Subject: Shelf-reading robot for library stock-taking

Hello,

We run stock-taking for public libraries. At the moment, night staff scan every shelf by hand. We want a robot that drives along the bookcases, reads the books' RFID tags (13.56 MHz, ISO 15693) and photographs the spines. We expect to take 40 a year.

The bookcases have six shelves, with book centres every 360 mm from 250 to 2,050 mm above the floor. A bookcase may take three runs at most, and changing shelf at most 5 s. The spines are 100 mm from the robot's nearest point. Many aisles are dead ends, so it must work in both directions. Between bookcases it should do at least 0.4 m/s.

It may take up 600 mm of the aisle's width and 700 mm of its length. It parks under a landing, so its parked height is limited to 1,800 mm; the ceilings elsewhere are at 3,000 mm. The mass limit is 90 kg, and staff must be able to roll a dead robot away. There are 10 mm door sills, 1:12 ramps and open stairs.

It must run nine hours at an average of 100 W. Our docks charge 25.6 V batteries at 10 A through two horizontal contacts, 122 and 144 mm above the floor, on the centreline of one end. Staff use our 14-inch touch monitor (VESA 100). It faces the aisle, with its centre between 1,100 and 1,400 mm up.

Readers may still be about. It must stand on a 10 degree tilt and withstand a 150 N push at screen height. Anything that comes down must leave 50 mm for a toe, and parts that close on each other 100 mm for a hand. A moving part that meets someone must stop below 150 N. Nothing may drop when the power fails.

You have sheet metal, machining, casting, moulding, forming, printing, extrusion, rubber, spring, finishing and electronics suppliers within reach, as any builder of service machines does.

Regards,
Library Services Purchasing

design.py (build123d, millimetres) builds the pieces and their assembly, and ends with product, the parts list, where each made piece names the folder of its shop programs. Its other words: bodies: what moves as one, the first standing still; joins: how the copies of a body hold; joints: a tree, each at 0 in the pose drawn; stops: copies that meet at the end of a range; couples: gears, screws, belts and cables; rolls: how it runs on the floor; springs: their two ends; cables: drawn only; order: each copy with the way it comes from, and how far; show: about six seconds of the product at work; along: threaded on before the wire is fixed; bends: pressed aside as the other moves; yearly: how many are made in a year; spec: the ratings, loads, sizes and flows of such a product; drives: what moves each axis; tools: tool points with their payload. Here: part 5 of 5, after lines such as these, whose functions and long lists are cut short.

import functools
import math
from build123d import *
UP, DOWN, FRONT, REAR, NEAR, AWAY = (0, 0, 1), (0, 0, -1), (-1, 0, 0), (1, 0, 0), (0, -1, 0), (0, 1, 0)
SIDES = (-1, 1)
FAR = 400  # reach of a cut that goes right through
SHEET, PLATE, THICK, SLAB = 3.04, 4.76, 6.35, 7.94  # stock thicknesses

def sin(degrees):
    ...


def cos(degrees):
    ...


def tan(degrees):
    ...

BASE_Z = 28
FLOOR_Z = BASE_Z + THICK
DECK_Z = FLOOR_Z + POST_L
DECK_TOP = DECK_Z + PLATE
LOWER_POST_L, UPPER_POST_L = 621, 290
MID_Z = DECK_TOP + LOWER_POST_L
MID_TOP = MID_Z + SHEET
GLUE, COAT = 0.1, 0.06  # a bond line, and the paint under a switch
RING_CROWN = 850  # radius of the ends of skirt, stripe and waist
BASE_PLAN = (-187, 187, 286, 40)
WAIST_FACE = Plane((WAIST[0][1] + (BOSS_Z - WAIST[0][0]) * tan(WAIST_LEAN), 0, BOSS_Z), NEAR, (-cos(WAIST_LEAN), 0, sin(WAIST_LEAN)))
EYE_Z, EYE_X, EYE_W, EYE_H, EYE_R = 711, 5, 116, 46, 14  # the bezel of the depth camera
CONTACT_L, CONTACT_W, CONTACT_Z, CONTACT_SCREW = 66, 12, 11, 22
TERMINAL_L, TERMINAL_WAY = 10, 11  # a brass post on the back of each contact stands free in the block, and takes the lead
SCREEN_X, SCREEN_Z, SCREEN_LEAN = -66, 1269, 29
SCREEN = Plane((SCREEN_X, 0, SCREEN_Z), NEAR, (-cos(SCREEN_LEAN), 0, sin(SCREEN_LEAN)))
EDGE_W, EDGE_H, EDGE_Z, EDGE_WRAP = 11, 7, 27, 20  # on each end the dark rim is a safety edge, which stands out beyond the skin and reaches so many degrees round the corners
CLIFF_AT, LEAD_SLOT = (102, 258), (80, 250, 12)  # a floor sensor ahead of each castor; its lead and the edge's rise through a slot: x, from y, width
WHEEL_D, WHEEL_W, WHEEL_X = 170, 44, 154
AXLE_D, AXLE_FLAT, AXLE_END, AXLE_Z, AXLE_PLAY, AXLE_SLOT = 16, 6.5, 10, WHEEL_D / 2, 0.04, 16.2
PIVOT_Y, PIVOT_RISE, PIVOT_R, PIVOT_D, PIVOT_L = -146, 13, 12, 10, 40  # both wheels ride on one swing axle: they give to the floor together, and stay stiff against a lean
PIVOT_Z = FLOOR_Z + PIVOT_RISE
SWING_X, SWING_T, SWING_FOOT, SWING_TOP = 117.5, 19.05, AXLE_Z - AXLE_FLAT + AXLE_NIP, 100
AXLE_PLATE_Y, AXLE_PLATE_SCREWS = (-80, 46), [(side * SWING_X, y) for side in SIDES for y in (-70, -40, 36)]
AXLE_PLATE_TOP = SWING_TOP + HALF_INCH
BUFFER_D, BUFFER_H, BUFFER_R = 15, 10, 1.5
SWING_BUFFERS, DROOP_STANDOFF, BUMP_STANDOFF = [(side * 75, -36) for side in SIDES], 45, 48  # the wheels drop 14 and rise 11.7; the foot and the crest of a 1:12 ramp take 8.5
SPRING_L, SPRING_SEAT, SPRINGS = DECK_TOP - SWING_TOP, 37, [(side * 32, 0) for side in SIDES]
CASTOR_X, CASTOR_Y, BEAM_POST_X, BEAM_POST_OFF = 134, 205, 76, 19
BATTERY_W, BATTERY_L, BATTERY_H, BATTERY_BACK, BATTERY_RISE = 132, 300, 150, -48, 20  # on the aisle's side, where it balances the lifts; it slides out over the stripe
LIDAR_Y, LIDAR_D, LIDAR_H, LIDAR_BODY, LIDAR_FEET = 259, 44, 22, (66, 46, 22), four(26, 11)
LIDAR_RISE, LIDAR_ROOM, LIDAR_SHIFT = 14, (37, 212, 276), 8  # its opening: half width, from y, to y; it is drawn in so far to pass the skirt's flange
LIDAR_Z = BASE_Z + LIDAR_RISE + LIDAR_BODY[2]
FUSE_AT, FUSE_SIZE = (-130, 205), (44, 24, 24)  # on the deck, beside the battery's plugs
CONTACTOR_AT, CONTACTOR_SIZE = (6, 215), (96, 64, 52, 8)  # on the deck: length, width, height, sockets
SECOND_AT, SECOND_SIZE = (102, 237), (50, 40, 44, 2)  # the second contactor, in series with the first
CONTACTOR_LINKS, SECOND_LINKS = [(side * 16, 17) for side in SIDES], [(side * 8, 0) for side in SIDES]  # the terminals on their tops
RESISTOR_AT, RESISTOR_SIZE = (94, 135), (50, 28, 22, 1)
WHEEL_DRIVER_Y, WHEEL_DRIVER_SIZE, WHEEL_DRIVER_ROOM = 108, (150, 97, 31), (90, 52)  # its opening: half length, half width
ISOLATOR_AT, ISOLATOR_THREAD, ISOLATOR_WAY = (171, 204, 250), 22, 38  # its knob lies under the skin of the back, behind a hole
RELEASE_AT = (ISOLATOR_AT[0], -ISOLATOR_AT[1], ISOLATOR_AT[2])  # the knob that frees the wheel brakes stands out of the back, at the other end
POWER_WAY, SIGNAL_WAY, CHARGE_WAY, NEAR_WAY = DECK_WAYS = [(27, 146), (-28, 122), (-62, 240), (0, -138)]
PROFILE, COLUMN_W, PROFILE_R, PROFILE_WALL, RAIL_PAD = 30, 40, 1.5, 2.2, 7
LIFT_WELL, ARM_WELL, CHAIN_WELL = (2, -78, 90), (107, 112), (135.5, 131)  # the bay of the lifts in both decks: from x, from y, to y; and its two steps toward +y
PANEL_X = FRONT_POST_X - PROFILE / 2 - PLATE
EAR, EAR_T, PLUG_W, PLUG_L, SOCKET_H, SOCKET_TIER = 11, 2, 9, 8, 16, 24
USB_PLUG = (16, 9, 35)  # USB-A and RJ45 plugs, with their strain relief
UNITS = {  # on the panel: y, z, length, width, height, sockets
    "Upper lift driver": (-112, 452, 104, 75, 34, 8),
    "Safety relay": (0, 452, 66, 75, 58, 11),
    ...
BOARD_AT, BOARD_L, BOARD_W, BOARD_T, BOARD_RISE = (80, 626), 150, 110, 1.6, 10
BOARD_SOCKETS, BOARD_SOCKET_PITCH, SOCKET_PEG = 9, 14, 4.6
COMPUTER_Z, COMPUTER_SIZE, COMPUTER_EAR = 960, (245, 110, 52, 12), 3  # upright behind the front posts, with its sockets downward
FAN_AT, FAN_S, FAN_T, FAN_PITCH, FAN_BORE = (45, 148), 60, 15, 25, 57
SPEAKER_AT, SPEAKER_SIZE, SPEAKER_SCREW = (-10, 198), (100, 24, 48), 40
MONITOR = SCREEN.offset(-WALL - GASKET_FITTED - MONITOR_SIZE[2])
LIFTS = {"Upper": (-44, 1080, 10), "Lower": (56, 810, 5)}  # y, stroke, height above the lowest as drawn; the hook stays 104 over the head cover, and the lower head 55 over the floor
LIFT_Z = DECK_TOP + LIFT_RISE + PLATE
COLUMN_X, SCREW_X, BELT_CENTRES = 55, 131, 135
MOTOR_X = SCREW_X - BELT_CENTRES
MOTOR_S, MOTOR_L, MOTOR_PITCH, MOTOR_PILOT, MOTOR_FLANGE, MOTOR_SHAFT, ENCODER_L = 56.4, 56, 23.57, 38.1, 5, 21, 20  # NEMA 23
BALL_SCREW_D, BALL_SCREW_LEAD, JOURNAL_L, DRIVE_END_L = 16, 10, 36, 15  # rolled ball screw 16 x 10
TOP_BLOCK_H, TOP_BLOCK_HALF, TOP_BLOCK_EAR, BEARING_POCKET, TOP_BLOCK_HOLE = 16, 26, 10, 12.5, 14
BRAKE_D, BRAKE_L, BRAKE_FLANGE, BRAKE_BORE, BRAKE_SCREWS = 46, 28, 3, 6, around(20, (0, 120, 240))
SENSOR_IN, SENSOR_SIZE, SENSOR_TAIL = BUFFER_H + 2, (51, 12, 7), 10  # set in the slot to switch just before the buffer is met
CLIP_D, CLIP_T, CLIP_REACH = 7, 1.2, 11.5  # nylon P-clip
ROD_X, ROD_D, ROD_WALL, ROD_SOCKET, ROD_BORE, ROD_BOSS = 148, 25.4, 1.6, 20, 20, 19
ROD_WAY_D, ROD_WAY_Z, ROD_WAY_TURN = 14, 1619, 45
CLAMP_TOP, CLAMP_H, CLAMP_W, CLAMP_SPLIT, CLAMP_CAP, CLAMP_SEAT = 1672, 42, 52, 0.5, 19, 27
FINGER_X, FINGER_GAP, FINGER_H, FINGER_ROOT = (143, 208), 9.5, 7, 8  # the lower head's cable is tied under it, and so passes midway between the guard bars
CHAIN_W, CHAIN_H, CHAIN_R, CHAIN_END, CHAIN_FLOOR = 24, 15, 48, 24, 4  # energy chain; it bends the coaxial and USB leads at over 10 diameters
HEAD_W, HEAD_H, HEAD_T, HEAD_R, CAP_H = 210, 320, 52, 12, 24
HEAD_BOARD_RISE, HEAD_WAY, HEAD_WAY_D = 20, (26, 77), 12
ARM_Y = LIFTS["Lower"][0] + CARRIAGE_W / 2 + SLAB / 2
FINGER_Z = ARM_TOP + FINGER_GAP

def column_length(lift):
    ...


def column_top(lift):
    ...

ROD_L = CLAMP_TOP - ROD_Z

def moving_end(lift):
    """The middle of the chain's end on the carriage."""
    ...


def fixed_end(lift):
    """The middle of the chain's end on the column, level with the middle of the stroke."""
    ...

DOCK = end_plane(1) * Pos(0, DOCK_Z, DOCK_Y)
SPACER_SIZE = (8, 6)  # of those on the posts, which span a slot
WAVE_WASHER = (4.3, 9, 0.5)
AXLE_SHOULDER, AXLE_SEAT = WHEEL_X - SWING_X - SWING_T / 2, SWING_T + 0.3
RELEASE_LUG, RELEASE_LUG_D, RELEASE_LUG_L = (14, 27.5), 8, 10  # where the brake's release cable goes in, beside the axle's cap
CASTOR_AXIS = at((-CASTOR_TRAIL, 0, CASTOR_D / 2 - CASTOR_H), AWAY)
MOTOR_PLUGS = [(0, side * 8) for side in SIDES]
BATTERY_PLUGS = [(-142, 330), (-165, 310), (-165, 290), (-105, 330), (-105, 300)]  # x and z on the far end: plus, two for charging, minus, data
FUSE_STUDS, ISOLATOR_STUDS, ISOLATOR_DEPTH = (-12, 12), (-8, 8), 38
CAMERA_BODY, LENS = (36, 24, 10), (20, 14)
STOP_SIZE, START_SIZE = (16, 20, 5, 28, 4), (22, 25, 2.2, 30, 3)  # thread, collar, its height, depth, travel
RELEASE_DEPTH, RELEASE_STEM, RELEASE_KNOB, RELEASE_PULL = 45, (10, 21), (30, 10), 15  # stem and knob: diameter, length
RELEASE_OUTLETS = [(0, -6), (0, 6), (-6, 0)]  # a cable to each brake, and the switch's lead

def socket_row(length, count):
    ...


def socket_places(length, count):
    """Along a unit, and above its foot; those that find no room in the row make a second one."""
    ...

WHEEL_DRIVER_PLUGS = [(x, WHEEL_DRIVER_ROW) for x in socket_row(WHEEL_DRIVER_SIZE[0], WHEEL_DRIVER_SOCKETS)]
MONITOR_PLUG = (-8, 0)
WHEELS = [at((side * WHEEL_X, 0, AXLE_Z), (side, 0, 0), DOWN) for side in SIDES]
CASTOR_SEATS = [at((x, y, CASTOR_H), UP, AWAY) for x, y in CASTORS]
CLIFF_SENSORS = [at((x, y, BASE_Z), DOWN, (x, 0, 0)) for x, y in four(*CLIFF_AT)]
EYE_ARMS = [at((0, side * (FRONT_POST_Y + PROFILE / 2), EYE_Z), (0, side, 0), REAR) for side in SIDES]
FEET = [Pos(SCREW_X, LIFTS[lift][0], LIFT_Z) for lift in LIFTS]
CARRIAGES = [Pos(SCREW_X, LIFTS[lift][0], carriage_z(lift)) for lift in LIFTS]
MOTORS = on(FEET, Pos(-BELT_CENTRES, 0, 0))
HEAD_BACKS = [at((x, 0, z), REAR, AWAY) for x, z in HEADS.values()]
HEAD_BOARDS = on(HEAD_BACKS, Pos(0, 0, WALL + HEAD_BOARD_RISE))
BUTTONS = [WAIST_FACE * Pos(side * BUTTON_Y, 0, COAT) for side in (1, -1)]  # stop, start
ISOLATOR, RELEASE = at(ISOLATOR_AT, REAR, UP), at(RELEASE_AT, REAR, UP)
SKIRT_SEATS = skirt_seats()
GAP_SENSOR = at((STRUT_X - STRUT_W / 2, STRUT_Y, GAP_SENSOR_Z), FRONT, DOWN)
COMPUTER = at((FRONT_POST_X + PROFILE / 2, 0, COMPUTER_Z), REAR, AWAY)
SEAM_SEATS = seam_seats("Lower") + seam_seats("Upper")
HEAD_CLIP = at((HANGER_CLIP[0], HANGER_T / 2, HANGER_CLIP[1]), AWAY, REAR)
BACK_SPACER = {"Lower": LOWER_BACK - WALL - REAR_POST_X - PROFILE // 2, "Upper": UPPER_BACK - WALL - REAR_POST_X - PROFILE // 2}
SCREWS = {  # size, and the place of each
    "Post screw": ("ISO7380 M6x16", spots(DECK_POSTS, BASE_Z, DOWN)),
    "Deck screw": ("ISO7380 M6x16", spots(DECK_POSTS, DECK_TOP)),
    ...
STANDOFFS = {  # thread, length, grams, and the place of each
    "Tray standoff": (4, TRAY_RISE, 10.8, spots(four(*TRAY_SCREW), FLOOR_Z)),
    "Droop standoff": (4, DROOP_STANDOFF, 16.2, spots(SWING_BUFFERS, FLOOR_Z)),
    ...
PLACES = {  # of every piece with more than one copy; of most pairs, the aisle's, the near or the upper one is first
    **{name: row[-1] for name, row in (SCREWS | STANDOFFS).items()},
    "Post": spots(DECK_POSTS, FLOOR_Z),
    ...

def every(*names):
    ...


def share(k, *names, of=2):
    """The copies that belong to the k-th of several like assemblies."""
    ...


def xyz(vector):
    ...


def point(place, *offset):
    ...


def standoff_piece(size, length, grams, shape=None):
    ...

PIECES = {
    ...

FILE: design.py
    **{f"{level} spacer": standoff_piece(4, length, round(0.42 * length, 1), SPACER_SIZE) for level, length in BACK_SPACER.items()},
    **{name: standoff_piece(*row[:3]) for name, row in STANDOFFS.items()},
    **{name: {"bought": size} for name, (size, _) in SCREWS.items()},
    "Seam screw": {"bought": SCREWS["Seam screw"][0], "finish": "stainless steel"},  # their heads are bright
}

# ---------------------------------------------------------------- what moves
HEAD_PARTS = ("Head plate", "Head housing", "Head grommet", "Head cap", "Head front", "Antenna board", "Head camera", "Antenna standoff", "Antenna screw", "Head camera screw", "Cap screw", "Head cleat", "Cleat screw")
ON_CARRIAGE = {
    "Upper": every("Upper carrier", "Mast rod", "Rod plug", "Rod grommet", "Rod key screw", "Rod screw", "Clamp seat", "Clamp cap", "Clamp screw", "Hanger", "Hanger screw", "Upper head screw")
    + every("Upper anchor screw", "Stop strut", "Strut screw", "Strut buffer", "Gap sensor", "Gap sensor screw", "Hanger dowel", "Hanger diamond pin", "Head clip", "Head clip screw"),
    "Lower": every("Lower carrier", "Lower arm", "Arm screw", "Lower anchor screw", "Lower head screw", "Head brace", "Brace screw", "Cable tie"),
}
BODIES, JOINTS, STOPS, COUPLES, DRIVES = {"frame": ["Base plate-1"]}, [], [], [], []


def joint(name, kind, base, body, parts, place, axis, **more):
    BODIES[body] = parts
    JOINTS.append({"name": name, "type": kind, "on": base, "moves": body, "at": xyz(place.position), "axis": xyz(axis), **more})


def swing_stop(face, tip):
    """The angle at which the axle plate's face at that height meets the rim of the buffers that end at the height tip."""
    back = math.copysign(BUFFER_R, tip - face)
    y, z = SWING_BUFFERS[0][1] + BUFFER_D / 2 - BUFFER_R - PIVOT_Y, tip + back - PIVOT_Z
    return round(math.degrees(math.acos((face + back - PIVOT_Z) / math.hypot(y, z)) - math.atan2(y, z)), 2)


WHEEL_NAMES = ("aisle", "shelf")
SWING = [swing_stop(SWING_TOP, FLOOR_Z + DROOP_STANDOFF + BUFFER_H), swing_stop(AXLE_PLATE_TOP, DECK_Z - BUMP_STANDOFF - BUFFER_H)]  # it drops only into a dip in the floor
ON_SWING = every("Axle plate", "Swing arm", "Pivot bush", "Axle plate screw", "Spring seat screw", "Hub stator", "Axle cap", "Axle screw") + ["Spring cap-1"]
joint("suspension", "hinge", "frame", "swing axle", ON_SWING, Pos(0, PIVOT_Y, PIVOT_Z), REAR, range=SWING)
STOPS += [{"joint": "suspension", "at": end, "between": ["Axle plate-1", share(k, "Wheel buffer")[0]]} for k, end in enumerate(SWING)]
for k, side in enumerate(WHEEL_NAMES):
    joint(f"{side} wheel", "hinge", "swing axle", f"{side} hub", share(k, "Hub rotor", "Tyre"), WHEELS[k], FRONT)
    DRIVES.append({"joint": f"{side} wheel", "by": share(k, "Hub stator", "Hub rotor"), "rated": 5, "peak": 6, "speed": 340, "brake": True})  # the motors could give 12; their driver caps them, so that both push with 141 N
for n, seat in enumerate(CASTOR_SEATS, 1):
    joint(f"castor swivel {n}", "hinge", "frame", f"fork {n}", [f"Castor fork-{n}"], seat, UP)
    joint(f"castor wheel {n}", "hinge", f"fork {n}", f"castor {n}", [f"Castor wheel-{n}"], seat * CASTOR_AXIS, FRONT)
for k, (lift, (_, stroke, rise)) in enumerate(LIFTS.items()):
    name, n = lift.lower(), k + 1
    carriage = share(k, "Carriage plate", "Carrier shim", "Rail block", "Block screw", "Carrier screw", "Ball nut", "Ball nut screw", "Carriage anchor", "Chain moving end", "Moving end screw", *HEAD_PARTS) + ON_CARRIAGE[lift]
    spindle = [f"{lift} ball screw-1"] + share(k, "Fixed inner ring", "Lock nut", "Floating inner ring", "Circlip", "Key", "Brake disc", "Screw pulley", "Screw pulley screw")
    clear = {"after": {"upper lift": 250}} if lift == "Lower" else {}  # the stop strut bars the last 240 of its stroke until the upper head has risen
    joint(f"{name} lift", "slide", "frame", f"{name} carriage", carriage, CARRIAGES[k], UP, range=[-rise, stroke - rise], **clear)
    joint(f"{name} screw", "hinge", "frame", f"{name} spindle", spindle, FEET[k], UP)
    joint(f"{name} motor", "hinge", "frame", f"{name} rotor", share(k, "Lift rotor", "Motor pulley", "Motor pulley screw"), MOTORS[k], UP)
    STOPS += [{"joint": f"{name} lift", "at": end, "between": [f"Carriage plate-{n}", buffer]} for end, buffer in zip((-rise, stroke - rise), share(k, "Lift buffer"))]
    COUPLES.append({"follows": f"{name} screw", "drive": f"{name} lift", "ratio": -360 / BALL_SCREW_LEAD, "between": [f"{lift} ball screw-1", f"Ball nut-{n}"], "unit": True})
    COUPLES.append({"follows": f"{name} motor", "drive": f"{name} screw", "between": [f"Motor pulley-{n}", f"Screw pulley-{n}"], "belt": f"Belt-{n}"})
    DRIVES.append({"joint": f"{name} lift", "by": share(k, "Lift motor", "Lift rotor"), "rated": 230, "peak": 450, "speed": 100, "brake": True})  # 0.4 and 0.8 N m at 600 rpm
for name, place, size in (("Stop", BUTTONS[0], STOP_SIZE), ("Start", BUTTONS[1], START_SIZE)):
    joint(name.lower(), "slide", "frame", f"{name.lower()} button", [f"{name} button-1"], place, -WAIST_FACE.z_dir, range=[0, size[-1]])
joint("brake release", "slide", "frame", "release knob", ["Release knob-1"], RELEASE, REAR, range=[0, RELEASE_PULL])

BEZELS = every("Near bezel", "Far bezel")
JOINS = [
    ["Bumper rim-1", "Base plate-1", "glue"],
    *[[edge, "Base plate-1", "glue"] for edge in every("Safety edge")],
    ["Charging block-1", "Skirt-1", "glue"],
    ["Boss-1", "Waist-1", "glue"],
    ["Screen gasket-1", "Monitor-1", "glue"],
    *[[pad, "Battery strap-1", "glue"] for pad in every("Battery pad")],
    *[[block, "Skirt-1", "glue"] for block in every("Skirt block")],
    *[[dowel, f"{lift} column-1", "press"] for k, lift in enumerate(LIFTS) for dowel in share(k, "Dowel", "Diamond pin")],
    ["Rod bush-1", "Upper top block-1", "press"],
    *[[grommet, "Base deck-1", "snap"] for grommet in every("Deck grommet")],
    *[[grommet, plate, "snap"] for grommet, plate in zip(every("Head grommet"), every("Head plate"))],
    ["Rod grommet-1", "Mast rod-1", "snap"],
    ["Rod plug-1", "Mast rod-1", "press"],
    *[[nut, f"{sheet}-1", "press"] for name, sheet in (("Mid deck nut", "Mid deck"), ("Top deck nut", "Top deck"), ("Stand nut", "Screen stand")) for nut in every(name)],
    *[[nut, f"Console stay-{k + 1}", "press"] for k in (0, 1) for nut in share(k, "Stay nut")],
    ["Clamp cap-1", "Mast rod-1", "clamp"],
    ["Clamp seat-1", "Mast rod-1", "clamp"],
    *[[bezel, "Waist-1", "glue"] for bezel in BEZELS],
    *[[window, bezel, "glue"] for window, bezel in zip(every("Camera window"), BEZELS)],
    *[[block, shell, "glue"] for k, shell in enumerate(("Lower rear shell-1", "Upper front shell-1")) for block in share(k, "Seam block")],
    *[[insert, block, "press"] for insert, block in zip(every("Seam insert", "Skirt insert"), every("Seam block", "Skirt block"))],  # knurled, and melted in
    *[[inner, outer, "press"] for inner, outer in zip(every("Pivot bush", "Pivot pin"), every("Swing arm", "Pivot block"))],
    *[[half, stator, "clamp"] for name in ("Swing arm", "Axle cap") for half, stator in zip(every(name), every("Hub stator"))],
    *[[dowel, "Hanger-1", "press"] for dowel in every("Hanger dowel", "Hanger diamond pin")],
    *[[tie, "Lower arm-1", "tie"] for tie in every("Cable tie")],
    *[[f"Floating inner ring-{k + 1}", f"{lift} ball screw-1", "press"] for k, lift in enumerate(LIFTS)],
]

# ---------------------------------------------------------------- cables
# Fixed cables are tied to the frame, edges that they pass have trim, and those on studs and screws end in ring terminals
BEND, BOWDEN_BEND = 3.8, 9  # radii, in diameters
POWER_D, LEAD_D, SIGNAL_D, BUNDLE_D = 5, 4, 3, CLIP_D
RED, BLACK, GREY_LEAD = "red plastic", "black plastic", "grey plastic"
BAY_X, COLUMN_LANE, DECK_LANE = 27, 29, 150  # where cables pass the decks and the columns, and come down to the contactor


def cable(d, finish, *way, bend=BEND):
    """Runs straight from corner to corner, and round each; a body's name among the corners puts the rest on that body."""
    bodies, corners, body = [], [], "frame"
    for item in way:
        if isinstance(item, str):
            body = item
        else:
            bodies.append(body)
            corners.append(Vector(item))
    legs = [b - a for a, b in zip(corners, corners[1:])]
    marks = [(bodies[0], corners[0], legs[0])]
    for k, (before, after) in enumerate(zip(legs, legs[1:]), 1):
        reach = min(bend * d * tan(before.get_angle(after) / 2), before.length / (1.05 if k == 1 else 2.05), after.length / (1.05 if k == len(legs) - 1 else 2.05))
        marks += [(bodies[k], corners[k] + leg.normalized() * step, leg) for leg, step in ((before, -reach), (after, reach))][:2 if reach > 0.1 else 1]
    marks.append((bodies[-1], corners[-1], legs[-1]))
    return {"d": d, "finish": finish, "through": [[body, xyz(place), xyz(leg.normalized())] for body, place, leg in marks]}

def socket(name, k, d, lane=None):
    """From the k-th plug of a unit on the panel down, and through its slot to a lane behind the panel."""
    if name == "Power board":
        x, y, z = PANEL_X - BOARD_RISE - BOARD_T - 3, BOARD_AT[0] + (k - (BOARD_SOCKETS - 1) / 2) * BOARD_SOCKET_PITCH, BOARD_AT[1] - BOARD_W / 2
        end, under = z + SOCKET_PEG, 0
    else:
        y, z, length, width, _, count = UNITS[name]
        along, out = socket_places(length, count)[k]
        x, y, z = PANEL_X - out, y + along, z - width / 2
        end, under = z - PLUG_L, 12 * (out > SOCKET_H)
    turn = z - PLUG_L - 4 * d - under
    return [(x, y, end)] if lane is None else [(x, y, end), (x, y, turn), (lane, y, turn)]


def patch(d, finish, first, second, lane, *between):
    return cable(d, finish, *socket(*first, d, lane), *between, *socket(*second, d, lane)[::-1])


def from_panel(d, finish, start, lane, *way):
    return cable(d, finish, *socket(*start, d, lane), *way)


def to_computer(k, z):
    """From that height straight up into the k-th plug."""
    x, y, end = point(COMPUTER, socket_row(COMPUTER_SIZE[0], COMPUTER_SIZE[3])[k], -COMPUTER_SIZE[1] / 2 - USB_PLUG[2], SOCKET_H)
    return [(x, y, z), (x, y, end)]


def to_contactor(k, z, y=DECK_LANE, place=CONTACTOR_AT, size=CONTACTOR_SIZE):
    """From that height to the level of its plugs, and into the k-th."""
    length, width, _, count = size
    x, level = place[0] + socket_row(length, count)[k], DECK_TOP + SOCKET_H
    return [(x, y, z), (x, y, level), (x, place[1] - width / 2 - PLUG_L, level)]


def contactor_feed(d, k, start, lane, z, *other):
    """From a unit on the panel along a lane over the battery, and from that height down to a contactor."""
    return from_panel(d, BLACK, start, lane, (lane, DECK_LANE - 4, z), *to_contactor(k, z, DECK_LANE, *other))


def contactor_link(k, z):
    """One of the two bows that put the second contactor between the first one's contact and its fuses."""
    ends = [Vector(*place, DECK_TOP + size[2] + PLUG_L) + link for place, size, link in ((CONTACTOR_AT, CONTACTOR_SIZE, CONTACTOR_LINKS[k]), (SECOND_AT, SECOND_SIZE, SECOND_LINKS[1 - k]))]
    return cable(POWER_D, RED, ends[0], *[(end.X, end.Y, z) for end in ends], ends[1])


def to_wheel_driver(k, rise=30):
    """From so far above it straight down into the k-th plug."""
    x, y = WHEEL_DRIVER_PLUGS[k]
    return [(x, WHEEL_DRIVER_Y + y, BASE_Z + WHEEL_DRIVER_SIZE[2] + PLUG_L + up) for up in (rise, 0)]


def down_through(way, x, y, z):
    """From that height down through a way in the deck, so far off its middle."""
    return [(way[0] + x, way[1] + y, level) for level in (z, DECK_Z - 30)]


def battery_lead(k, y):
    x, z = BATTERY_PLUGS[k]
    return [(x, BATTERY_L / 2 + PLUG_L, z), (x, y, z)]


def charging_lead(k, side, colour):
    """From the battery's k-th plug through the deck to the post of the upper (1) or lower (-1) contact."""
    x, y, z = CHARGE_WAY[0] + 3 * side, CHARGE_WAY[1] - 3 * side, BATTERY_PLUGS[k][1]
    end = point(DOCK, 0, side * CONTACT_Z, -TERMINAL_L - WAVE_WASHER[2] - 4)
    return cable(LEAD_D, colour, *battery_lead(k, y), (x, y, z), (x, y, end[2]), (end[0], y, end[2]), end)


def fuse_lead(k, z):
    """From that height down on a stud."""
    x, y = FUSE_AT[0] + FUSE_STUDS[k], FUSE_AT[1]
    return [(x, y, z), (x, y, DECK_TOP + FUSE_SIZE[2] + PLUG_L)]


def straight_out(place, start, length, x=0, y=0):
    return [point(place, x, y, start), point(place, x, y, start + length)]


def isolator_lead(k, length):
    return straight_out(ISOLATOR, -ISOLATOR_DEPTH - PLUG_L, -length, 0, ISOLATOR_STUDS[k])


def wheel_cable(k, plug):
    """Out of the axle, and over the driver in a bow that gives with the springs."""
    above, end = to_wheel_driver(plug, 40)
    axle = SIDES[k] * (WHEEL_X - AXLE_SHOULDER - AXLE_SEAT - AXLE_END)
    return cable(POWER_D, BLACK, "swing axle", (axle, 0, AXLE_Z), (above[0], 0, AXLE_Z), (above[0], AXLE_PLATE_Y[1] + 14, AXLE_Z), "frame", above, end)


def wheel_supply(colour, terminal, plug):
    return cable(POWER_D, colour, *to_contactor(terminal, DECK_Z - 30, POWER_WAY[1])[::-1], *to_wheel_driver(plug))


def release_cable(k):
    """A Bowden cable from a wheel's brake, past the swing axle's pivot and up to the knob."""
    lug = Vector(point(WHEELS[k], *RELEASE_LUG, 2 - AXLE_SHOULDER - RELEASE_LUG_L))
    end, behind = straight_out(RELEASE, -RELEASE_DEPTH, -70, *RELEASE_OUTLETS[1 - k])
    x, y = NEAR_WAY[0] + SIDES[k] * 6, NEAR_WAY[1] - 2
    return cable(POWER_D, BLACK, "swing axle", lug, (SIDES[k] * 25, lug.Y, lug.Z), "frame", (x, y, lug.Z), (x, y, end[2]), behind, end, bend=BOWDEN_BEND)


def from_slot(x, y, z, inward):
    """Up through a slot in the base plate to that height, and in past the castor's posts."""
    across, along = math.copysign(inward, x), math.copysign(1, y)
    return [(x, y, z), (across, along * (CASTOR_Y + 32), z), (across, along * (CASTOR_Y - 39), z)]


def cliff_cable(k, plug):
    tail = Vector(point(CLIFF_SENSORS[k], -SENSOR_TAIL, 0, SENSOR_SIZE[2] / 2))
    x, above = math.copysign(LEAD_SLOT[0], tail.X), to_wheel_driver(plug)
    inward = from_slot(x, tail.Y, FLOOR_Z + 12, 56)
    over = [(*inward[-1][:2], above[0][2])] if tail.Y > 0 else [(above[0][0], y, z) for y, z in ((10, FLOOR_Z + 12), (90, above[0][2]))]
    return cable(SIGNAL_D, GREY_LEAD, tail, (x, tail.Y, tail.Z), *inward, *over, *above)


def edge_cable(k, plug, lane):
    x, z = -SIDES[k] * LEAD_SLOT[0], EDGE_Z + EDGE_H / 2 + 0.5
    back = SIDES[k] * (BASE_PLAN[2] - RING_CROWN + math.sqrt(RING_CROWN ** 2 - x ** 2) + GLUE)
    inward = from_slot(x, back - SIDES[k] * 15, FLOOR_Z + 20, 50)
    way = down_through((NEAR_WAY, SIGNAL_WAY)[k], -6, 4, MID_Z - 420)
    return from_panel(SIGNAL_D, GREY_LEAD, ("Safety relay", plug), lane, *way, (*inward[-1][:2], DECK_Z - 70), *inward[::-1], (*inward[0][:2], z), (x, back, z))


def lift_cables(k, lift):
    """Motor, encoder and both limit sensors; the drivers' plugs count from the middle of the panel outward."""
    side, y, driver = SIDES[k], LIFTS[lift][0], f"{lift} lift driver"
    plug = lambda n: (driver, n if side > 0 else UNITS[driver][-1] - 1 - n)
    level = lambda d: socket(driver, 0, d, 0)[-1][2]
    top, edge, tail = LIFT_Z + MOTOR_L + ENCODER_L + PLUG_L, y + side * (COLUMN_W + SENSOR_SIZE[2]) / 2, COLUMN_X - SENSOR_TAIL
    low, high = LIFT_Z + SENSOR_IN + SENSOR_SIZE[1] / 2, column_top(lift) - SENSOR_IN
    return [
        *[from_panel(LEAD_D, BLACK, plug(n), -60, (MOTOR_X, y + side * v, level(LEAD_D)), (MOTOR_X, y + side * v, top)) for n, (_, v) in enumerate(MOTOR_PLUGS)],
        from_panel(SIGNAL_D, GREY_LEAD, plug(2), -60, (tail + 3, edge, level(SIGNAL_D)), (tail + 3, edge, low)),
        from_panel(SIGNAL_D, GREY_LEAD, plug(3), -30, (COLUMN_LANE, edge, MID_Z - 170), (COLUMN_LANE, edge, high), (tail, edge, high)),
    ]


def brake_lead(lift, way):
    return Vector(SCREW_X, LIFTS[lift][0], column_top(lift) + TOP_BLOCK_H + BRAKE_L / 2) + Vector(way) * BRAKE_D / 2


def clip_eye(clip):
    return Vector(point(clip, -CLIP_REACH, 0, CLIP_D / 2 + CLIP_T))


def head_lead(k, x):
    """From that x straight into the antenna board's socket."""
    end = Vector(point(HEAD_BOARDS[k], *HEAD_WAY, -PLUG_L))
    return [(x, end.Y, end.Z), end]


def camera_lead(k):
    half, z = CAMERA_BODY[0] / 2, BOARD_T + CAMERA_BODY[2] - 2
    return cable(2, BLACK, f"{list(LIFTS)[k].lower()} carriage", *[point(HEAD_BOARDS[k], *p) for p in ((half, 0, z), (half + 20, 0, z), (half + 20, 0, BOARD_T))])


def sensor_cables(k):
    """Lidar, speaker and depth camera of one end."""
    side, plug = SIDES[k], lambda n: n if k == 0 else COMPUTER_SIZE[3] - 1 - n
    low, (x, y), speaker = LIDAR_Z - LIDAR_BODY[2] / 2, (NEAR_WAY, SIGNAL_WAY)[k], (SPEAKER_AT[0], MID_Z - SPEAKER_SIZE[2] / 2 - 8)
    lidar = [(0, side * (LIDAR_Y - LIDAR_BODY[1] / 2 - PLUG_L - out), low) for out in (0, 40)]
    return [
        cable(LEAD_D, GREY_LEAD, *lidar, (x, y + 5, low + 80), (x, y + 5, MID_Z - 190), *to_computer(plug(2), MID_Z - 120)),
        cable(SIGNAL_D, BLACK, *[(speaker[0], side * y, speaker[1]) for y in (SPEAKER_AT[1] - SPEAKER_SIZE[1] / 2, 140)], *to_computer(plug(0), speaker[1])),
        cable(LEAD_D, GREY_LEAD, *straight_out(EYE_ARMS[k], PLATE - PLUG_L, -40, EYE_X), *to_computer(plug(1), EYE_Z)),
    ]


def chain_way(lift):
    """Down from the fixed end, round the loop and up to the moving end. The loop rises half as fast as the carriage, and is drawn going with it"""
    fixed, moving, body = fixed_end(lift), moving_end(lift), f"{lift.lower()} carriage"
    loop = moving - Vector(CHAIN_R, 0, CHAIN_END / 2 + LIFTS[lift][2] / 2)
    marks = [("frame", fixed - Vector(0, 0, CHAIN_END / 2), DOWN)]
    marks += [(body, loop - Vector(cos(turn), 0, sin(turn)) * CHAIN_R, (sin(turn), 0, -cos(turn))) for turn in range(0, 181, 45)]
    return [[on_body, xyz(place), xyz(way)] for on_body, place, way in [*marks, (body, moving - Vector(0, 0, CHAIN_END / 2), UP)]]


def head_bundle(lift, plug, supply, *onward):
    """From the reader through the energy chain, and on from the chain's moving end."""
    before = from_panel(BUNDLE_D, BLACK, ("Reader", plug), -50, *supply, fixed_end(lift))
    after = cable(BUNDLE_D, BLACK, f"{lift.lower()} carriage", moving_end(lift), *onward)
    return {**before, "through": before["through"] + chain_way(lift) + after["through"]}


def from_chain(lift, y, rise):
    """A lead that leaves the bundle at the chain's fixed end."""
    return [fixed_end(lift) + Vector(0, y, up) for up in (0, rise)]


def fan_lead(side):
    return [(x, side * FAN_AT[1], MID_Z - FAN_T / 2) for x in (-25, FAN_AT[0] - FAN_S / 2)]


def gap_lead(driver, plug, rise, y):
    """One branch of the gap sensor's lead, from the upper chain to a lift driver."""
    start, top = from_chain("Upper", -6, rise)
    return from_panel(SIGNAL_D, GREY_LEAD, (driver, plug), -48, (BAY_X - 8, y, MID_Z - 330), (BAY_X - 8, y, top.Z), top, start)


HANGER_EYE, UNDER_FINGER = clip_eye(HEAD_CLIP), FINGER_Z - BUNDLE_D / 2
UPPER_BRAKE, LOWER_BRAKE = brake_lead("Upper", NEAR), brake_lead("Lower", FRONT)
ROD_OUT, UPPER_ARCH, LOWER_ARCH = ROD_WAY_Z + 2, fixed_end("Upper") + (0, 0, 42), fixed_end("Lower") + (0, 0, 42)
SCREEN_LEAD = straight_out(MONITOR.location, -PLUG_L, -(BAY_X - point(MONITOR.location, *MONITOR_PLUG, -PLUG_L)[0]) / cos(SCREEN_LEAN), *MONITOR_PLUG)
GAP_LEAD = [point(GAP_SENSOR, -SENSOR_TAIL - out, 0, SENSOR_SIZE[2] / 2) for out in (0, 300)]
RELEASE_LEAD = straight_out(RELEASE, -RELEASE_DEPTH, -120, *RELEASE_OUTLETS[2])
RESISTOR_LEAD = to_contactor(0, 0, RESISTOR_AT[1] + RESISTOR_SIZE[1] / 2 + PLUG_L, SECOND_AT, SECOND_SIZE)[1:]
DATA_LEAD = battery_lead(4, FUSE_AT[1] - 10)

CABLES = [
    cable(POWER_D, RED, *battery_lead(0, FUSE_AT[1]), fuse_lead(0, 0)[1]),
    cable(POWER_D, RED, *fuse_lead(1, ISOLATOR_AT[2])[::-1], *isolator_lead(0, 60)[::-1]),
    cable(POWER_D, RED, *isolator_lead(1, 35), (isolator_lead(1, 35)[1][0], DECK_LANE, ISOLATOR_AT[2]), *to_contactor(7, ISOLATOR_AT[2])),
    cable(POWER_D, BLACK, *battery_lead(3, FUSE_AT[1]), (to_contactor(4, 0)[0][0], FUSE_AT[1], BATTERY_PLUGS[3][1]), *to_contactor(4, BATTERY_PLUGS[3][1])),
    charging_lead(1, 1, RED), charging_lead(2, -1, BLACK),
    from_panel(SIGNAL_D, GREY_LEAD, ("Control computer", 5), -42, (-42, DATA_LEAD[1][1], 420), (-42, *DATA_LEAD[1][1:]), *DATA_LEAD[::-1]),
    contactor_link(0, 285), contactor_link(1, 272), cable(LEAD_D, BLACK, *RESISTOR_LEAD),
    wheel_supply(BLACK, 5, 5), wheel_supply(RED, 6, 6), wheel_cable(0, 0), wheel_cable(1, 9), release_cable(0), release_cable(1),
    *[cliff_cable(k, plug) for k, plug in enumerate((1, 2, 8, 7))], edge_cable(0, 7, -36), edge_cable(1, 5, -36),
    from_panel(SIGNAL_D, GREY_LEAD, ("Safety relay", 8), -30, (-30, RELEASE_AT[1] + 60, 340), *RELEASE_LEAD[::-1]),
    from_panel(SIGNAL_D, GREY_LEAD, ("Safety relay", 9), -24, *down_through(SIGNAL_WAY, 6, 0, 378), *to_wheel_driver(4)),
    patch(SIGNAL_D, GREY_LEAD, ("Safety relay", 6), ("Upper lift driver", 0), -68), patch(SIGNAL_D, GREY_LEAD, ("Safety relay", 10), ("Lower lift driver", 7), -44),
    contactor_feed(SIGNAL_D, 1, ("Safety relay", 4), -54, 380, SECOND_AT, SECOND_SIZE),
    contactor_feed(LEAD_D, 0, ("Upper lift driver", 2), -72, 366),
    contactor_feed(SIGNAL_D, 1, ("Safety relay", 3), -78, 373),
    contactor_feed(POWER_D, 2, ("Power board", 8), -48, 450),
    from_panel(LEAD_D, BLACK, ("Lower lift driver", 5), to_contactor(3, 0)[0][0], *to_contactor(3, 300)),
    *lift_cables(0, "Upper"), *lift_cables(1, "Lower"),
    from_panel(SIGNAL_D, GREY_LEAD, ("Control computer", 1), -38, *down_through(SIGNAL_WAY, 0, -4, socket("Control computer", 1, SIGNAL_D, 0)[-1][2]), *to_wheel_driver(3)),
    patch(SIGNAL_D, GREY_LEAD, ("Control computer", 0), ("Upper lift driver", 1), -78),
    patch(SIGNAL_D, GREY_LEAD, ("Control computer", 3), ("Lower lift driver", 6), -66),
    patch(SIGNAL_D, GREY_LEAD, ("Control computer", 4), ("Power board", 1), -72),
    from_panel(LEAD_D, GREY_LEAD, ("Control computer", 2), -56, *to_computer(3, MID_Z - 170)),
    patch(LEAD_D, BLACK, ("Power board", 2), ("Safety relay", 2), -60),
    from_panel(LEAD_D, GREY_LEAD, ("Safety relay", 0), -54, *straight_out(BUTTONS[0], -STOP_SIZE[3], -70)[::-1]),
    from_panel(SIGNAL_D, GREY_LEAD, ("Safety relay", 1), -40, *straight_out(BUTTONS[1], -START_SIZE[3], -70)[::-1]),
    patch(LEAD_D, BLACK, ("Power board", 0), ("Reader", 0), -72),
    from_panel(LEAD_D, BLACK, ("Power board", 5), -56, *to_computer(7, MID_Z - 110)),
    from_panel(SIGNAL_D, BLACK, ("Power board", 3), -78, *fan_lead(-1)),
    from_panel(SIGNAL_D, BLACK, ("Power board", 7), -36, *fan_lead(1)),
    from_panel(SIGNAL_D, BLACK, ("Power board", 4), -24, (COLUMN_LANE + 8, -74, MID_Z - 170), (COLUMN_LANE + 8, -74, UPPER_BRAKE.Z - 130), UPPER_BRAKE + (0, -12, -40), UPPER_BRAKE + (0, -12, 0), UPPER_BRAKE),
    from_panel(SIGNAL_D, BLACK, ("Power board", 6), -24, (COLUMN_LANE, LOWER_BRAKE.Y, MID_Z - 170), (COLUMN_LANE, LOWER_BRAKE.Y, LOWER_BRAKE.Z), LOWER_BRAKE),
    from_panel(LEAD_D, GREY_LEAD, ("Reader", 1), -64, *to_computer(5, MID_Z - 60)),
    cable(LEAD_D, BLACK, *SCREEN_LEAD, (BAY_X, to_computer(4, 0)[0][1], MID_TOP + 30), *to_computer(4, MID_TOP + 30)),
    *sensor_cables(0), *sensor_cables(1),
    *[{"d": CHAIN_H, "finish": BLACK, "through": chain_way(lift)} for lift in LIFTS],  # the links of the energy chains
    head_bundle(
        "Upper", 2, [(LIFT_WELL[0] + 6, 0, MID_Z - 130), (LIFT_WELL[0] + 6, 0, UPPER_ARCH.Z), UPPER_ARCH],
        (ROD_X, 0, ROD_OUT), (ROD_X + HEAD_WAY[0], HEAD_WAY[0], ROD_OUT), (HANGER_EYE.X, HANGER_EYE.Y, ROD_OUT), HANGER_EYE - (0, 0, 40), *head_lead(0, HANGER_EYE.X),
    ),
    head_bundle(
        "Lower", 3, [LOWER_ARCH + (-48, 0, -110), LOWER_ARCH + (-48, 0, 0), LOWER_ARCH],
        moving_end("Lower") + (0, 0, CHAIN_END / 2 + 2), *[(x, y, UNDER_FINGER) for x, y in ((moving_end("Lower").X, ARM_Y), (FINGER_X[1] + 2, ARM_Y), (FINGER_X[1] + 2, HEAD_WAY[0]))], *head_lead(1, FINGER_X[1] + 2),
    ),
    *[cable(LEAD_D, GREY_LEAD, *from_chain(lift, 6, 30), *to_computer(plug, fixed_end(lift).Z + 30)) for lift, plug in zip(LIFTS, (6, 8))],
    gap_lead("Upper lift driver", 3, 34, -14), gap_lead("Lower lift driver", 4, 28, -8),
    cable(SIGNAL_D, GREY_LEAD, "upper carriage", *GAP_LEAD, HANGER_EYE - (0, 0, 100)),
    camera_lead(0), camera_lead(1),
]


# ---------------------------------------------------------------- order of assembly
def put(parts, way=UP, travel=FAR):
    return [{"put": every(parts) if isinstance(parts, str) else parts, "from": xyz(way), "travel": travel}]


def led(parts, *moves):
    """Put in by several straight moves, given from its place outward."""
    return [{"put": parts, "path": [xyz(move) for move in moves]}]


def axial(*names, only=None, travel=60, flip=1):
    """Each copy goes in along its own axis."""
    ways = {}
    for name in names:
        for copy, place in zip(every(name), PLACES[name]):
            if only is None or copy in only:
                ways.setdefault((name, *xyz(Plane(place).z_dir * flip)), []).append(copy)
    return [step for (_, *way), parts in ways.items() for step in put(parts, way, travel)]


def group(name, first, *steps):
    return [{"group": name, "steps": [{"put": first}, *[step for more in steps for step in more]]}]


def own(k, *names, of=2, **more):
    return axial(*names, only=share(k, *names, of=of), **more)


def castor_steps(k):
    return put(share(k, "Castor plate", "Castor fork", "Castor wheel", of=4), DOWN, 120) + own(k, "Castor screw", of=4, travel=90)


def swing_steps(k):
    """An arm with its bush goes under the axle plate, and the block with its pin into the bush."""
    n, inward = k + 1, (-SIDES[k], 0, 0)
    arm, block = group(f"arm {n}", [f"Swing arm-{n}"], own(k, "Pivot bush")), group(f"pivot {n}", [f"Pivot block-{n}"], own(k, "Pivot pin"))
    return arm + put([f"@arm {n}"], DOWN, 60) + own(k, "Axle plate screw") + block + put([f"@pivot {n}"], inward, 40)


def wheel_steps(k):
    return put(share(k, "Hub stator", "Hub rotor", "Tyre"), DOWN, 200) + put([f"Axle cap-{k + 1}"], DOWN, 90) + own(k, "Axle screw", travel=90)


def tray_steps(k):
    return led([f"Lidar tray-{k + 1}"], (0, 0, 45), (0, -SIDES[k] * 55, 0), (0, 0, 200))


def lidar_steps(k):
    lidar = group(f"lidar {k + 1}", [f"Lidar-{k + 1}"], own(k, "Lidar standoff"), put([f"Lidar hatch-{k + 1}"], DOWN, 30), own(k, "Lidar screw"))
    return lidar + led([f"@lidar {k + 1}"], (0, 0, -3), (0, -SIDES[k] * LIDAR_SHIFT, 0), (0, 0, -90)) + own(k, "Lidar hatch screw")


def column_steps(k, lift):
    length = column_length(lift)
    nuts = [copy for copy, place in zip(every("Column nut"), PLACES["Column nut"]) if abs(place.position.Y - LIFTS[lift][0]) < COLUMN_W]
    return group(
        f"{lift} guide", [f"{lift} column-1"], put(nuts, UP, length), own(k, "Dowel", "Diamond pin", flip=-1, travel=30),
        put(f"{lift} rail", REAR, 60), axial(f"{lift} rail screw"), *[put([block], DOWN, 250) for block in share(k, "Rail block")[::-1]],
        put([f"Carriage plate-{k + 1}"], REAR, 60), own(k, "Block screw"),
        own(k, "Limit sensor", "Sensor screw"), put(f"{lift} anchor", AWAY, 30), own(k, "Anchor slot screw"),
    ) + put([f"@{lift} guide"], UP, 60) + own(k, "Column screw")


def spindle_steps(k, lift):
    """With the carriage run down to its buffer, the shim is peeled to the gap and the carrier's screws are tightened, so that the nut takes the line of the rail."""
    n, length = k + 1, column_length(lift)
    bearings = [put([inner, outer], DOWN, 90) for inner, outer in zip(share(k, "Fixed inner ring"), share(k, "Fixed outer ring"))]
    arm = put("Lower arm", AWAY, 60) + axial("Arm screw") + [{"put": every("Cable tie"), "in_place": "tied"}] if lift == "Lower" else []
    anchor = own(k, "Carriage anchor") + axial(f"{lift} anchor screw")
    return group(
        f"{lift} spindle", [f"{lift} ball screw-1", f"Ball nut-{n}"], put([f"{lift} carrier-1"], UP, length), own(k, "Ball nut screw"), arm, anchor,
        put([f"Bearing cover-{n}"], DOWN, 90), *bearings, put([f"Lock nut-{n}"], DOWN, 60), put([f"Bearing housing-{n}"], DOWN, 90),
        put(share(k, "Floating inner ring", "Floating outer ring"), UP, 60), put([f"Circlip-{n}"], UP, 60), put([f"Key-{n}"], REAR, 30),
    ) + led([f"@{lift} spindle"], (0, 0, 30), (FAR, 0, 0)) + own(k, "Housing screw") + put([f"Carrier shim-{n}"], UP, 90) + own(k, "Carrier screw")


def guard_steps(k):
    bar = group(f"guard {k + 1}", [f"Guard bar-{k + 1}"], put([f"Slot brush-{k + 1}"], UP, column_length("Lower")))
    return bar + led([f"@guard {k + 1}"], (0, SIDES[k] * 6, 0), (FAR, 0, 0)) + own(k, "Guard foot screw")


def top_steps(k, lift):
    """The block's screws stay slack until the carriage, with the rod in it, has been run up to its buffer."""
    bush = put("Rod bush", UP, 40) if lift == "Upper" else []
    block = group(f"{lift} top", [f"{lift} top block-1"], put([share(k, "Lift buffer")[1]], DOWN, 30), bush)
    steps = block + put([f"@{lift} top"], UP, 60) + own(k, "Top block screw")
    if lift == "Lower":
        steps = guard_steps(0) + guard_steps(1) + steps + axial("Guard top screw")
    return steps + put(share(k, "Brake", "Brake disc"), UP, 60) + own(k, "Brake screw")


def drive_steps(k):
    steps = put(share(k, "Lift motor", "Lift rotor"), UP, 120) + put(share(k, "Nut bar"), DOWN, 30) + own(k, "Motor screw")
    belt = [{"put": [f"Belt-{k + 1}"], "in_place": "wound"}]  # endless: it is slipped on with the motor slid in, which is then drawn back
    return steps + put(share(k, "Motor pulley", "Screw pulley"), DOWN, 60) + own(k, "Motor pulley screw", "Screw pulley screw") + belt


def lift_steps(k, lift):
    chain = put(share(k, "Chain fixed end", "Chain moving end"), AWAY, 120) + own(k, "Fixed end screw", "Moving end screw")
    return column_steps(k, lift) + spindle_steps(k, lift) + drive_steps(k) + top_steps(k, lift) + chain


def tie_steps(k):
    out = Vector(0, SIDES[k], 0)
    return put(share(k, "Column tie"), out, FAR) + own(k, "Tie slot screw") + led(share(k, "Tie foot screw"), (0, 0, 20), out * FAR)


def eye_steps(k):
    out, n = (0, SIDES[k], 0), k + 1
    return group(f"eye {n}", [f"Camera arm-{n}"], put([f"Depth camera-{n}"], out, 60), own(k, "Depth camera screw")) + put([f"@eye {n}"], out, 60) + own(k, "Camera arm screw")


def block_steps(name, n, inward):
    """A printed block gets its insert, and is glued in."""
    return group(f"{name} block {n}", [f"{name} block-{n}"], axial(f"{name} insert", only=[f"{name} insert-{n}"])) + put([f"@{name} block {n}"], inward, 40)


def shell_steps(k, shell):
    blocks = [block_steps("Seam", n, -Plane(SEAM_SEATS[n - 1]).z_dir) for n in range(6 * k + 1, 6 * k + 7)]
    return group(shell, [f"{shell}-1"], *blocks)


def head_steps(k, lift):
    n = k + 1
    board = group(f"antenna {n}", [f"Antenna board-{n}"], put([f"Head camera-{n}"], REAR, 60), own(k, "Head camera screw"))
    steps = put("Head brace", UP, 60) + axial("Brace screw") if lift == "Lower" else []
    steps += put([f"Head plate-{n}"], REAR, 60) + axial(f"{lift} head screw")
    steps += STRUT_UNIT + put(["@strut"], AWAY, 60) + axial("Strut screw") if lift == "Upper" else []
    steps += put([f"Head housing-{n}"], REAR, 90) + own(k, "Head grommet", "Antenna standoff") + put(share(k, "Head cleat"), REAR, 60) + own(k, "Cleat screw")
    steps += board + put([f"@antenna {n}"], REAR, 90) + own(k, "Antenna screw") + put([f"Head front-{n}"], REAR, 60)
    return steps + own(k, "Head cap", flip=-1, travel=45) + own(k, "Cap screw")


def stay_steps(k):
    return group(f"stay {k + 1}", [f"Console stay-{k + 1}"], own(k, "Stay nut", travel=15)) + put([f"@stay {k + 1}"], UP, 60)


def post_nuts(level, length):
    return put(f"{level} post nut", UP, length)


LIFT_UNIT = group(
    "lift unit", ["Lift plate-1"], put([share(k, "Lift buffer")[0] for k in (0, 1)], UP, 30),
    lift_steps(0, "Upper"), put("Mast rod", UP, ROD_L), axial("Rod key screw", "Rod screw", "Cover standoff"), lift_steps(1, "Lower"),
)
SKIRT_UNIT = group("skirt", ["Skirt-1"], *[block_steps("Skirt", n, -Plane(seat).x_dir) for n, seat in enumerate(SKIRT_SEATS, 1)])
DECK_UNIT = group(
    "deck", ["Base deck-1"], put("Deck grommet", UP, 30), put("Lower post", UP, 60), axial("Lower post screw", "Battery standoff", "Stripe standoff", "Lift standoff", "Standoff nut", "Bump standoff"), own(1, "Wheel buffer"),
    put(every("Main fuse", "Contactor", "Second contactor", "Precharge resistor"), UP, 60), axial("Fuse screw", "Contactor screw", "Resistor screw"), post_nuts("Lower", LOWER_POST_L),
)
SWING_UNIT = group("swing axle", ["Axle plate-1"], put(["Spring cap-1"], DOWN, 30), axial("Spring seat screw"), swing_steps(0), swing_steps(1))
DRIVER_UNIT = group("driver", ["Driver hatch-1"], put("Wheel driver", UP, 60), axial("Wheel driver screw"))
PANEL_UNIT = group("panel", ["Electronics panel-1"], put(every(*UNITS), FRONT, 90), axial("Unit screw", "Board standoff"), put("Power board", FRONT, 60), axial("Board screw"))
UPPER_FRAME = group(
    "upper frame", ["Mid deck-1"], axial("Mid deck nut"), put("Upper post", UP, 60), own(0, "Upper post screw"), post_nuts("Upper", UPPER_POST_L),
    put(every("Fan", "Speaker"), DOWN, 60), axial("Fan screw", "Speaker screw"),
    group("top", ["Top deck-1"], axial("Top deck nut"), stay_steps(0), stay_steps(1), axial("Stay screw")), put(["@top"], UP, 60), own(1, "Upper post screw"),
    group("screen", ["Screen stand-1"], axial("Stand nut"), put("Monitor", SCREEN.z_dir, 60), axial("Monitor screw"), put("Screen gasket", SCREEN.z_dir, 30)),
    put(["@screen"], UP, FAR), axial("Stand screw"), put("Main computer", REAR, 90), axial("Computer screw"),
)
DOCK_UNIT = group("dock", ["Charging block-1"], put("Charging contact", AWAY, 30), axial("Contact washer", "Contact screw", "Terminal post", "Terminal washer", "Terminal screw"))
WAIST_UNIT = group(
    "waist", ["Waist-1"], put("Boss", WAIST_FACE.z_dir, 30),
    *[put(every(f"{name} switch", f"{name} button"), WAIST_FACE.z_dir, 60) + put(f"{name} nut", -WAIST_FACE.z_dir, 60) for name in ("Stop", "Start")],
    *[put([bezel], (0, side, 0), 60) + put([window], (0, side, 0), 30) for side, bezel, window in zip(SIDES, BEZELS, every("Camera window"))],
)
HOOK_UNIT = group("hook", ["Hanger-1"], put("Head clip", AWAY, 30), axial("Head clip screw"), axial("Hanger dowel", "Hanger diamond pin", flip=-1, travel=30), put("Clamp seat", FRONT, 60), axial("Hanger screw"))
STRUT_UNIT = group("strut", ["Stop strut-1"], put("Strut buffer", DOWN, 30), put("Gap sensor", FRONT, 30), axial("Gap sensor screw"))
STRAP_UNIT = group("strap", ["Battery strap-1"], put("Battery pad", REAR, 120))
TOWER_H = CLAMP_TOP

# Screws that have no lock nut and touch no plastic go in with medium threadlocker, which is not drawn
ORDER = [
    {"put": ["Base plate-1"]}, *put("Bumper rim", DOWN, 30), *[step for k, side in enumerate(SIDES) for step in put([f"Safety edge-{k + 1}"], (0, side, 0), 30)],
    *axial("Tray standoff", "Droop standoff"), *own(0, "Wheel buffer"),
    *SKIRT_UNIT, *put(["@skirt"], UP, 200), *axial("Skirt screw"), *tray_steps(0), *tray_steps(1), *axial("Tray screw"), *DOCK_UNIT, *put(["@dock"], AWAY, 90),
    *SWING_UNIT, *put(["@swing axle"], UP, 200), *axial("Pivot screw"),
    *put("Beam post", UP, 200), *axial("Beam post screw"), *put("Castor beam", UP, 200), *axial("Beam screw"), *put("Post", UP, 200), *axial("Post screw"),
    *DECK_UNIT, *put(["@deck"], UP, 120), *axial("Deck screw", "Skirt block screw"), *put("Wheel spring", UP, 150), *put(["Spring cap-2"], UP, 60), *axial("Spring cap screw"),
    *put("Stripe", UP, MID_Z), *axial("Stripe screw"), *put("Isolator bracket", UP, 60), *axial("Bracket screw"), *put("Isolator", REAR, 60), *put("Isolator nut", FRONT, 60),
    *put(every("Brake release", "Release knob"), REAR, 60), *put("Release nut", FRONT, 60), *put("Battery tray", UP, 60), *axial("Battery tray screw"),
    *axial("Lower spacer"), *shell_steps(0, "Lower rear shell"), *put(["@Lower rear shell"], REAR), *axial("Lower back screw"),
    *LIFT_UNIT, *put(["@lift unit"], UP, MID_Z), *put(every("Lift plate screw")[:4], UP, 120), *led(every("Lift plate screw")[4:], (0, 0, LOWER_POST_L), (FAR, 0, 0)),
    *PANEL_UNIT, *put(["@panel"], FRONT, 200), *axial("Panel screw"), *eye_steps(0), *eye_steps(1),
    *UPPER_FRAME, *led(["@upper frame"], (0, 0, 20), (-FAR, 0, 0)), *axial("Mid deck screw"),
    *tie_steps(0), *tie_steps(1),
    *WAIST_UNIT, *put(["@waist"], UP, TOWER_H), *axial("Waist screw"),
    *axial("Upper spacer"), *put("Upper rear shell", REAR), *axial("Upper back screw"),
    *shell_steps(1, "Upper front shell"), *put(["@Upper front shell"], FRONT), *own(1, "Seam screw"),
    *put("Console", UP, MID_Z), *axial("Console screw"), *put("Head cover", UP), *axial("Cover screw"),
    *put("Rod grommet", (cos(ROD_WAY_TURN), sin(ROD_WAY_TURN), 0), 30), *HOOK_UNIT, *put(["@hook"], REAR, 90), *put("Clamp cap", FRONT, 60), *axial("Clamp screw"), *put("Rod plug", UP, 30),
    *head_steps(0, "Upper"), *head_steps(1, "Lower"),
    *put("Battery", FRONT, 200), *STRAP_UNIT, *put(["@strap"], FRONT, 150), *axial("Strap screw"),
    *put("Lower front shell", FRONT), *own(0, "Seam screw"),
    # What wears first goes in last, from below, with the robot on a stand; it comes out the same way. The slack of its leads is not drawn
    *DRIVER_UNIT, *put(["@driver"], DOWN, 90), *axial("Driver hatch screw"), *lidar_steps(0), *lidar_steps(1), *axial("Cliff sensor", "Cliff sensor screw"),
    *wheel_steps(0), *wheel_steps(1), *[step for k in range(4) for step in castor_steps(k)],
]

product = {
    "name": "Library shelf-scanning robot",
    "yearly": 40,
    "pieces": PIECES,
    "bodies": BODIES,
    "joins": JOINS,
    "joints": JOINTS,
    "stops": STOPS,
    "couples": COUPLES,
    "bends": [[brush, "Lower arm-1"] for brush in every("Slot brush")],
    "springs": [{"copy": f"Wheel spring-{k + 1}", "from": ["swing axle", [x, y, SWING_TOP]], "to": ["frame", [x, y, DECK_TOP]]} for k, (x, y) in enumerate(SPRINGS)],
    "rolls": {"along": AWAY, "wheels": [[f"{side} wheel", f"Tyre-{k + 1}"] for k, side in enumerate(WHEEL_NAMES)] + [[f"castor wheel {n}", f"Castor wheel-{n}"] for n in range(1, 5)]},
    "drives": DRIVES,
    "tools": [{"on": f"Head housing-{k + 1}", "at": point(back, 0, 0, HEAD_T), "payload_kg": 1.5} for k, back in enumerate(HEAD_BACKS)],
    # Rails
    #   25.6 V, 40 A: battery, main fuse, isolator, contactor, second contactor, in 6 mm2 wire. The charging contacts go to the battery's own port, which stays dead until docked (10 A).
    #   25.6 V switched: from behind both contactors, through the first one's fused terminals, to the wheel driver (6 mm2, 30 A) and to each lift driver (1.5 mm2, 7.5 A).
    #   25.6 V standing, 7.5 A: from the contactor's fused live terminal to the power board's plug-in screw terminal (1.5 mm2), and from there to the safety relay (1.5 A).
    #   12 V, 5 A: power board's first converter, to the main computer with its monitor, lidars, cameras and speakers (3.8 A).
    #   12 V, 5 A: power board's second converter, to the reader with the heads' lamps, and to both fans (1.9 A).
    #   5 V, 2 A: power board's third converter, to the control computer. Sockets of different rails take different plugs.
    # Drives and inputs
    #   Hub motors, with Hall sensors, encoders and brakes (0.4 A each): wheel driver, one cable through each axle. It ramps at 0.5 m/s2 and caps each motor at 6 N m. The main computer holds it to 0.1 m/s near anyone that lidars or depth cameras see.
    #   Brake release: its knob lifts both wheel brakes by Bowden cables, without power; its switch opens the stop circuit while it is out.
    #   Cliff sensors: a stop input of the wheel driver each, which bars travel toward an end that sees no floor.
    #   Lift motors, encoders and the two limit sensors of each lift: that lift's driver, a cable each. It stops when a head meets 100 N.
    #   Gap sensor: a limit input of each lift driver, through the upper chain. At a gap of 230 between the heads the upper can only rise, and the lower only sink.
    #   The control computer checks it against both encoders, and stops the lifts if it stays clear where it should switch.
    #   Lift brakes: the power board's two transistors, worked by the control computer and fed through a contact of the safety relay (0.3 A each).
    #   Stop button, two channels, both safety edges and start button: safety relay. It drops both contactors and the safe torque off lines of all three drivers, and so all four brakes fall in. The computers stay on.
    #   Start: the relay resets only with the mirror contacts of both contactors closed. It closes the first, the drivers charge through the resistor across the second (2.6 A at most), and that closes 0.5 s later.
    #   Battery's gauge: CAN of the control computer, with charge, current, temperature and whether the dock's contacts have made. The robot docks at 20 %.
    #   Drivers: CAN from the control computer; each stops and brakes after 0.1 s without a message. Control computer and reader: Ethernet from the main computer.
    #   Lidars, depth cameras, head cameras and monitor: USB of the main computer, a cable each; the speakers, its two outputs.
    #   Each head: one bundle through its energy chain, of coaxial lead and lamp pair from the reader, and USB from the main computer; it is clipped to the hanger, or tied to the arm.
    "cables": CABLES,
    "order": ORDER,
    "show": [
        {"light": True, "seconds": 0.3},
        {"move": {"roll": 500}, "seconds": 1.4},
        {"move": {"upper lift": 380, "lower lift": 380}, "seconds": 1},
        {"move": {"roll": 0}, "seconds": 1.4},
        {"move": {"upper lift": 1000, "lower lift": 750}, "seconds": 1.2},
        {"move": {"upper lift": 0, "lower lift": 0}, "seconds": 1.2},
    ],
    "spec": {"grams": 73000, "volts": 25.6, "watts": 100, "run_hours": 9, "mates": [["Screen stand-1", "VESA 100"]]},
}
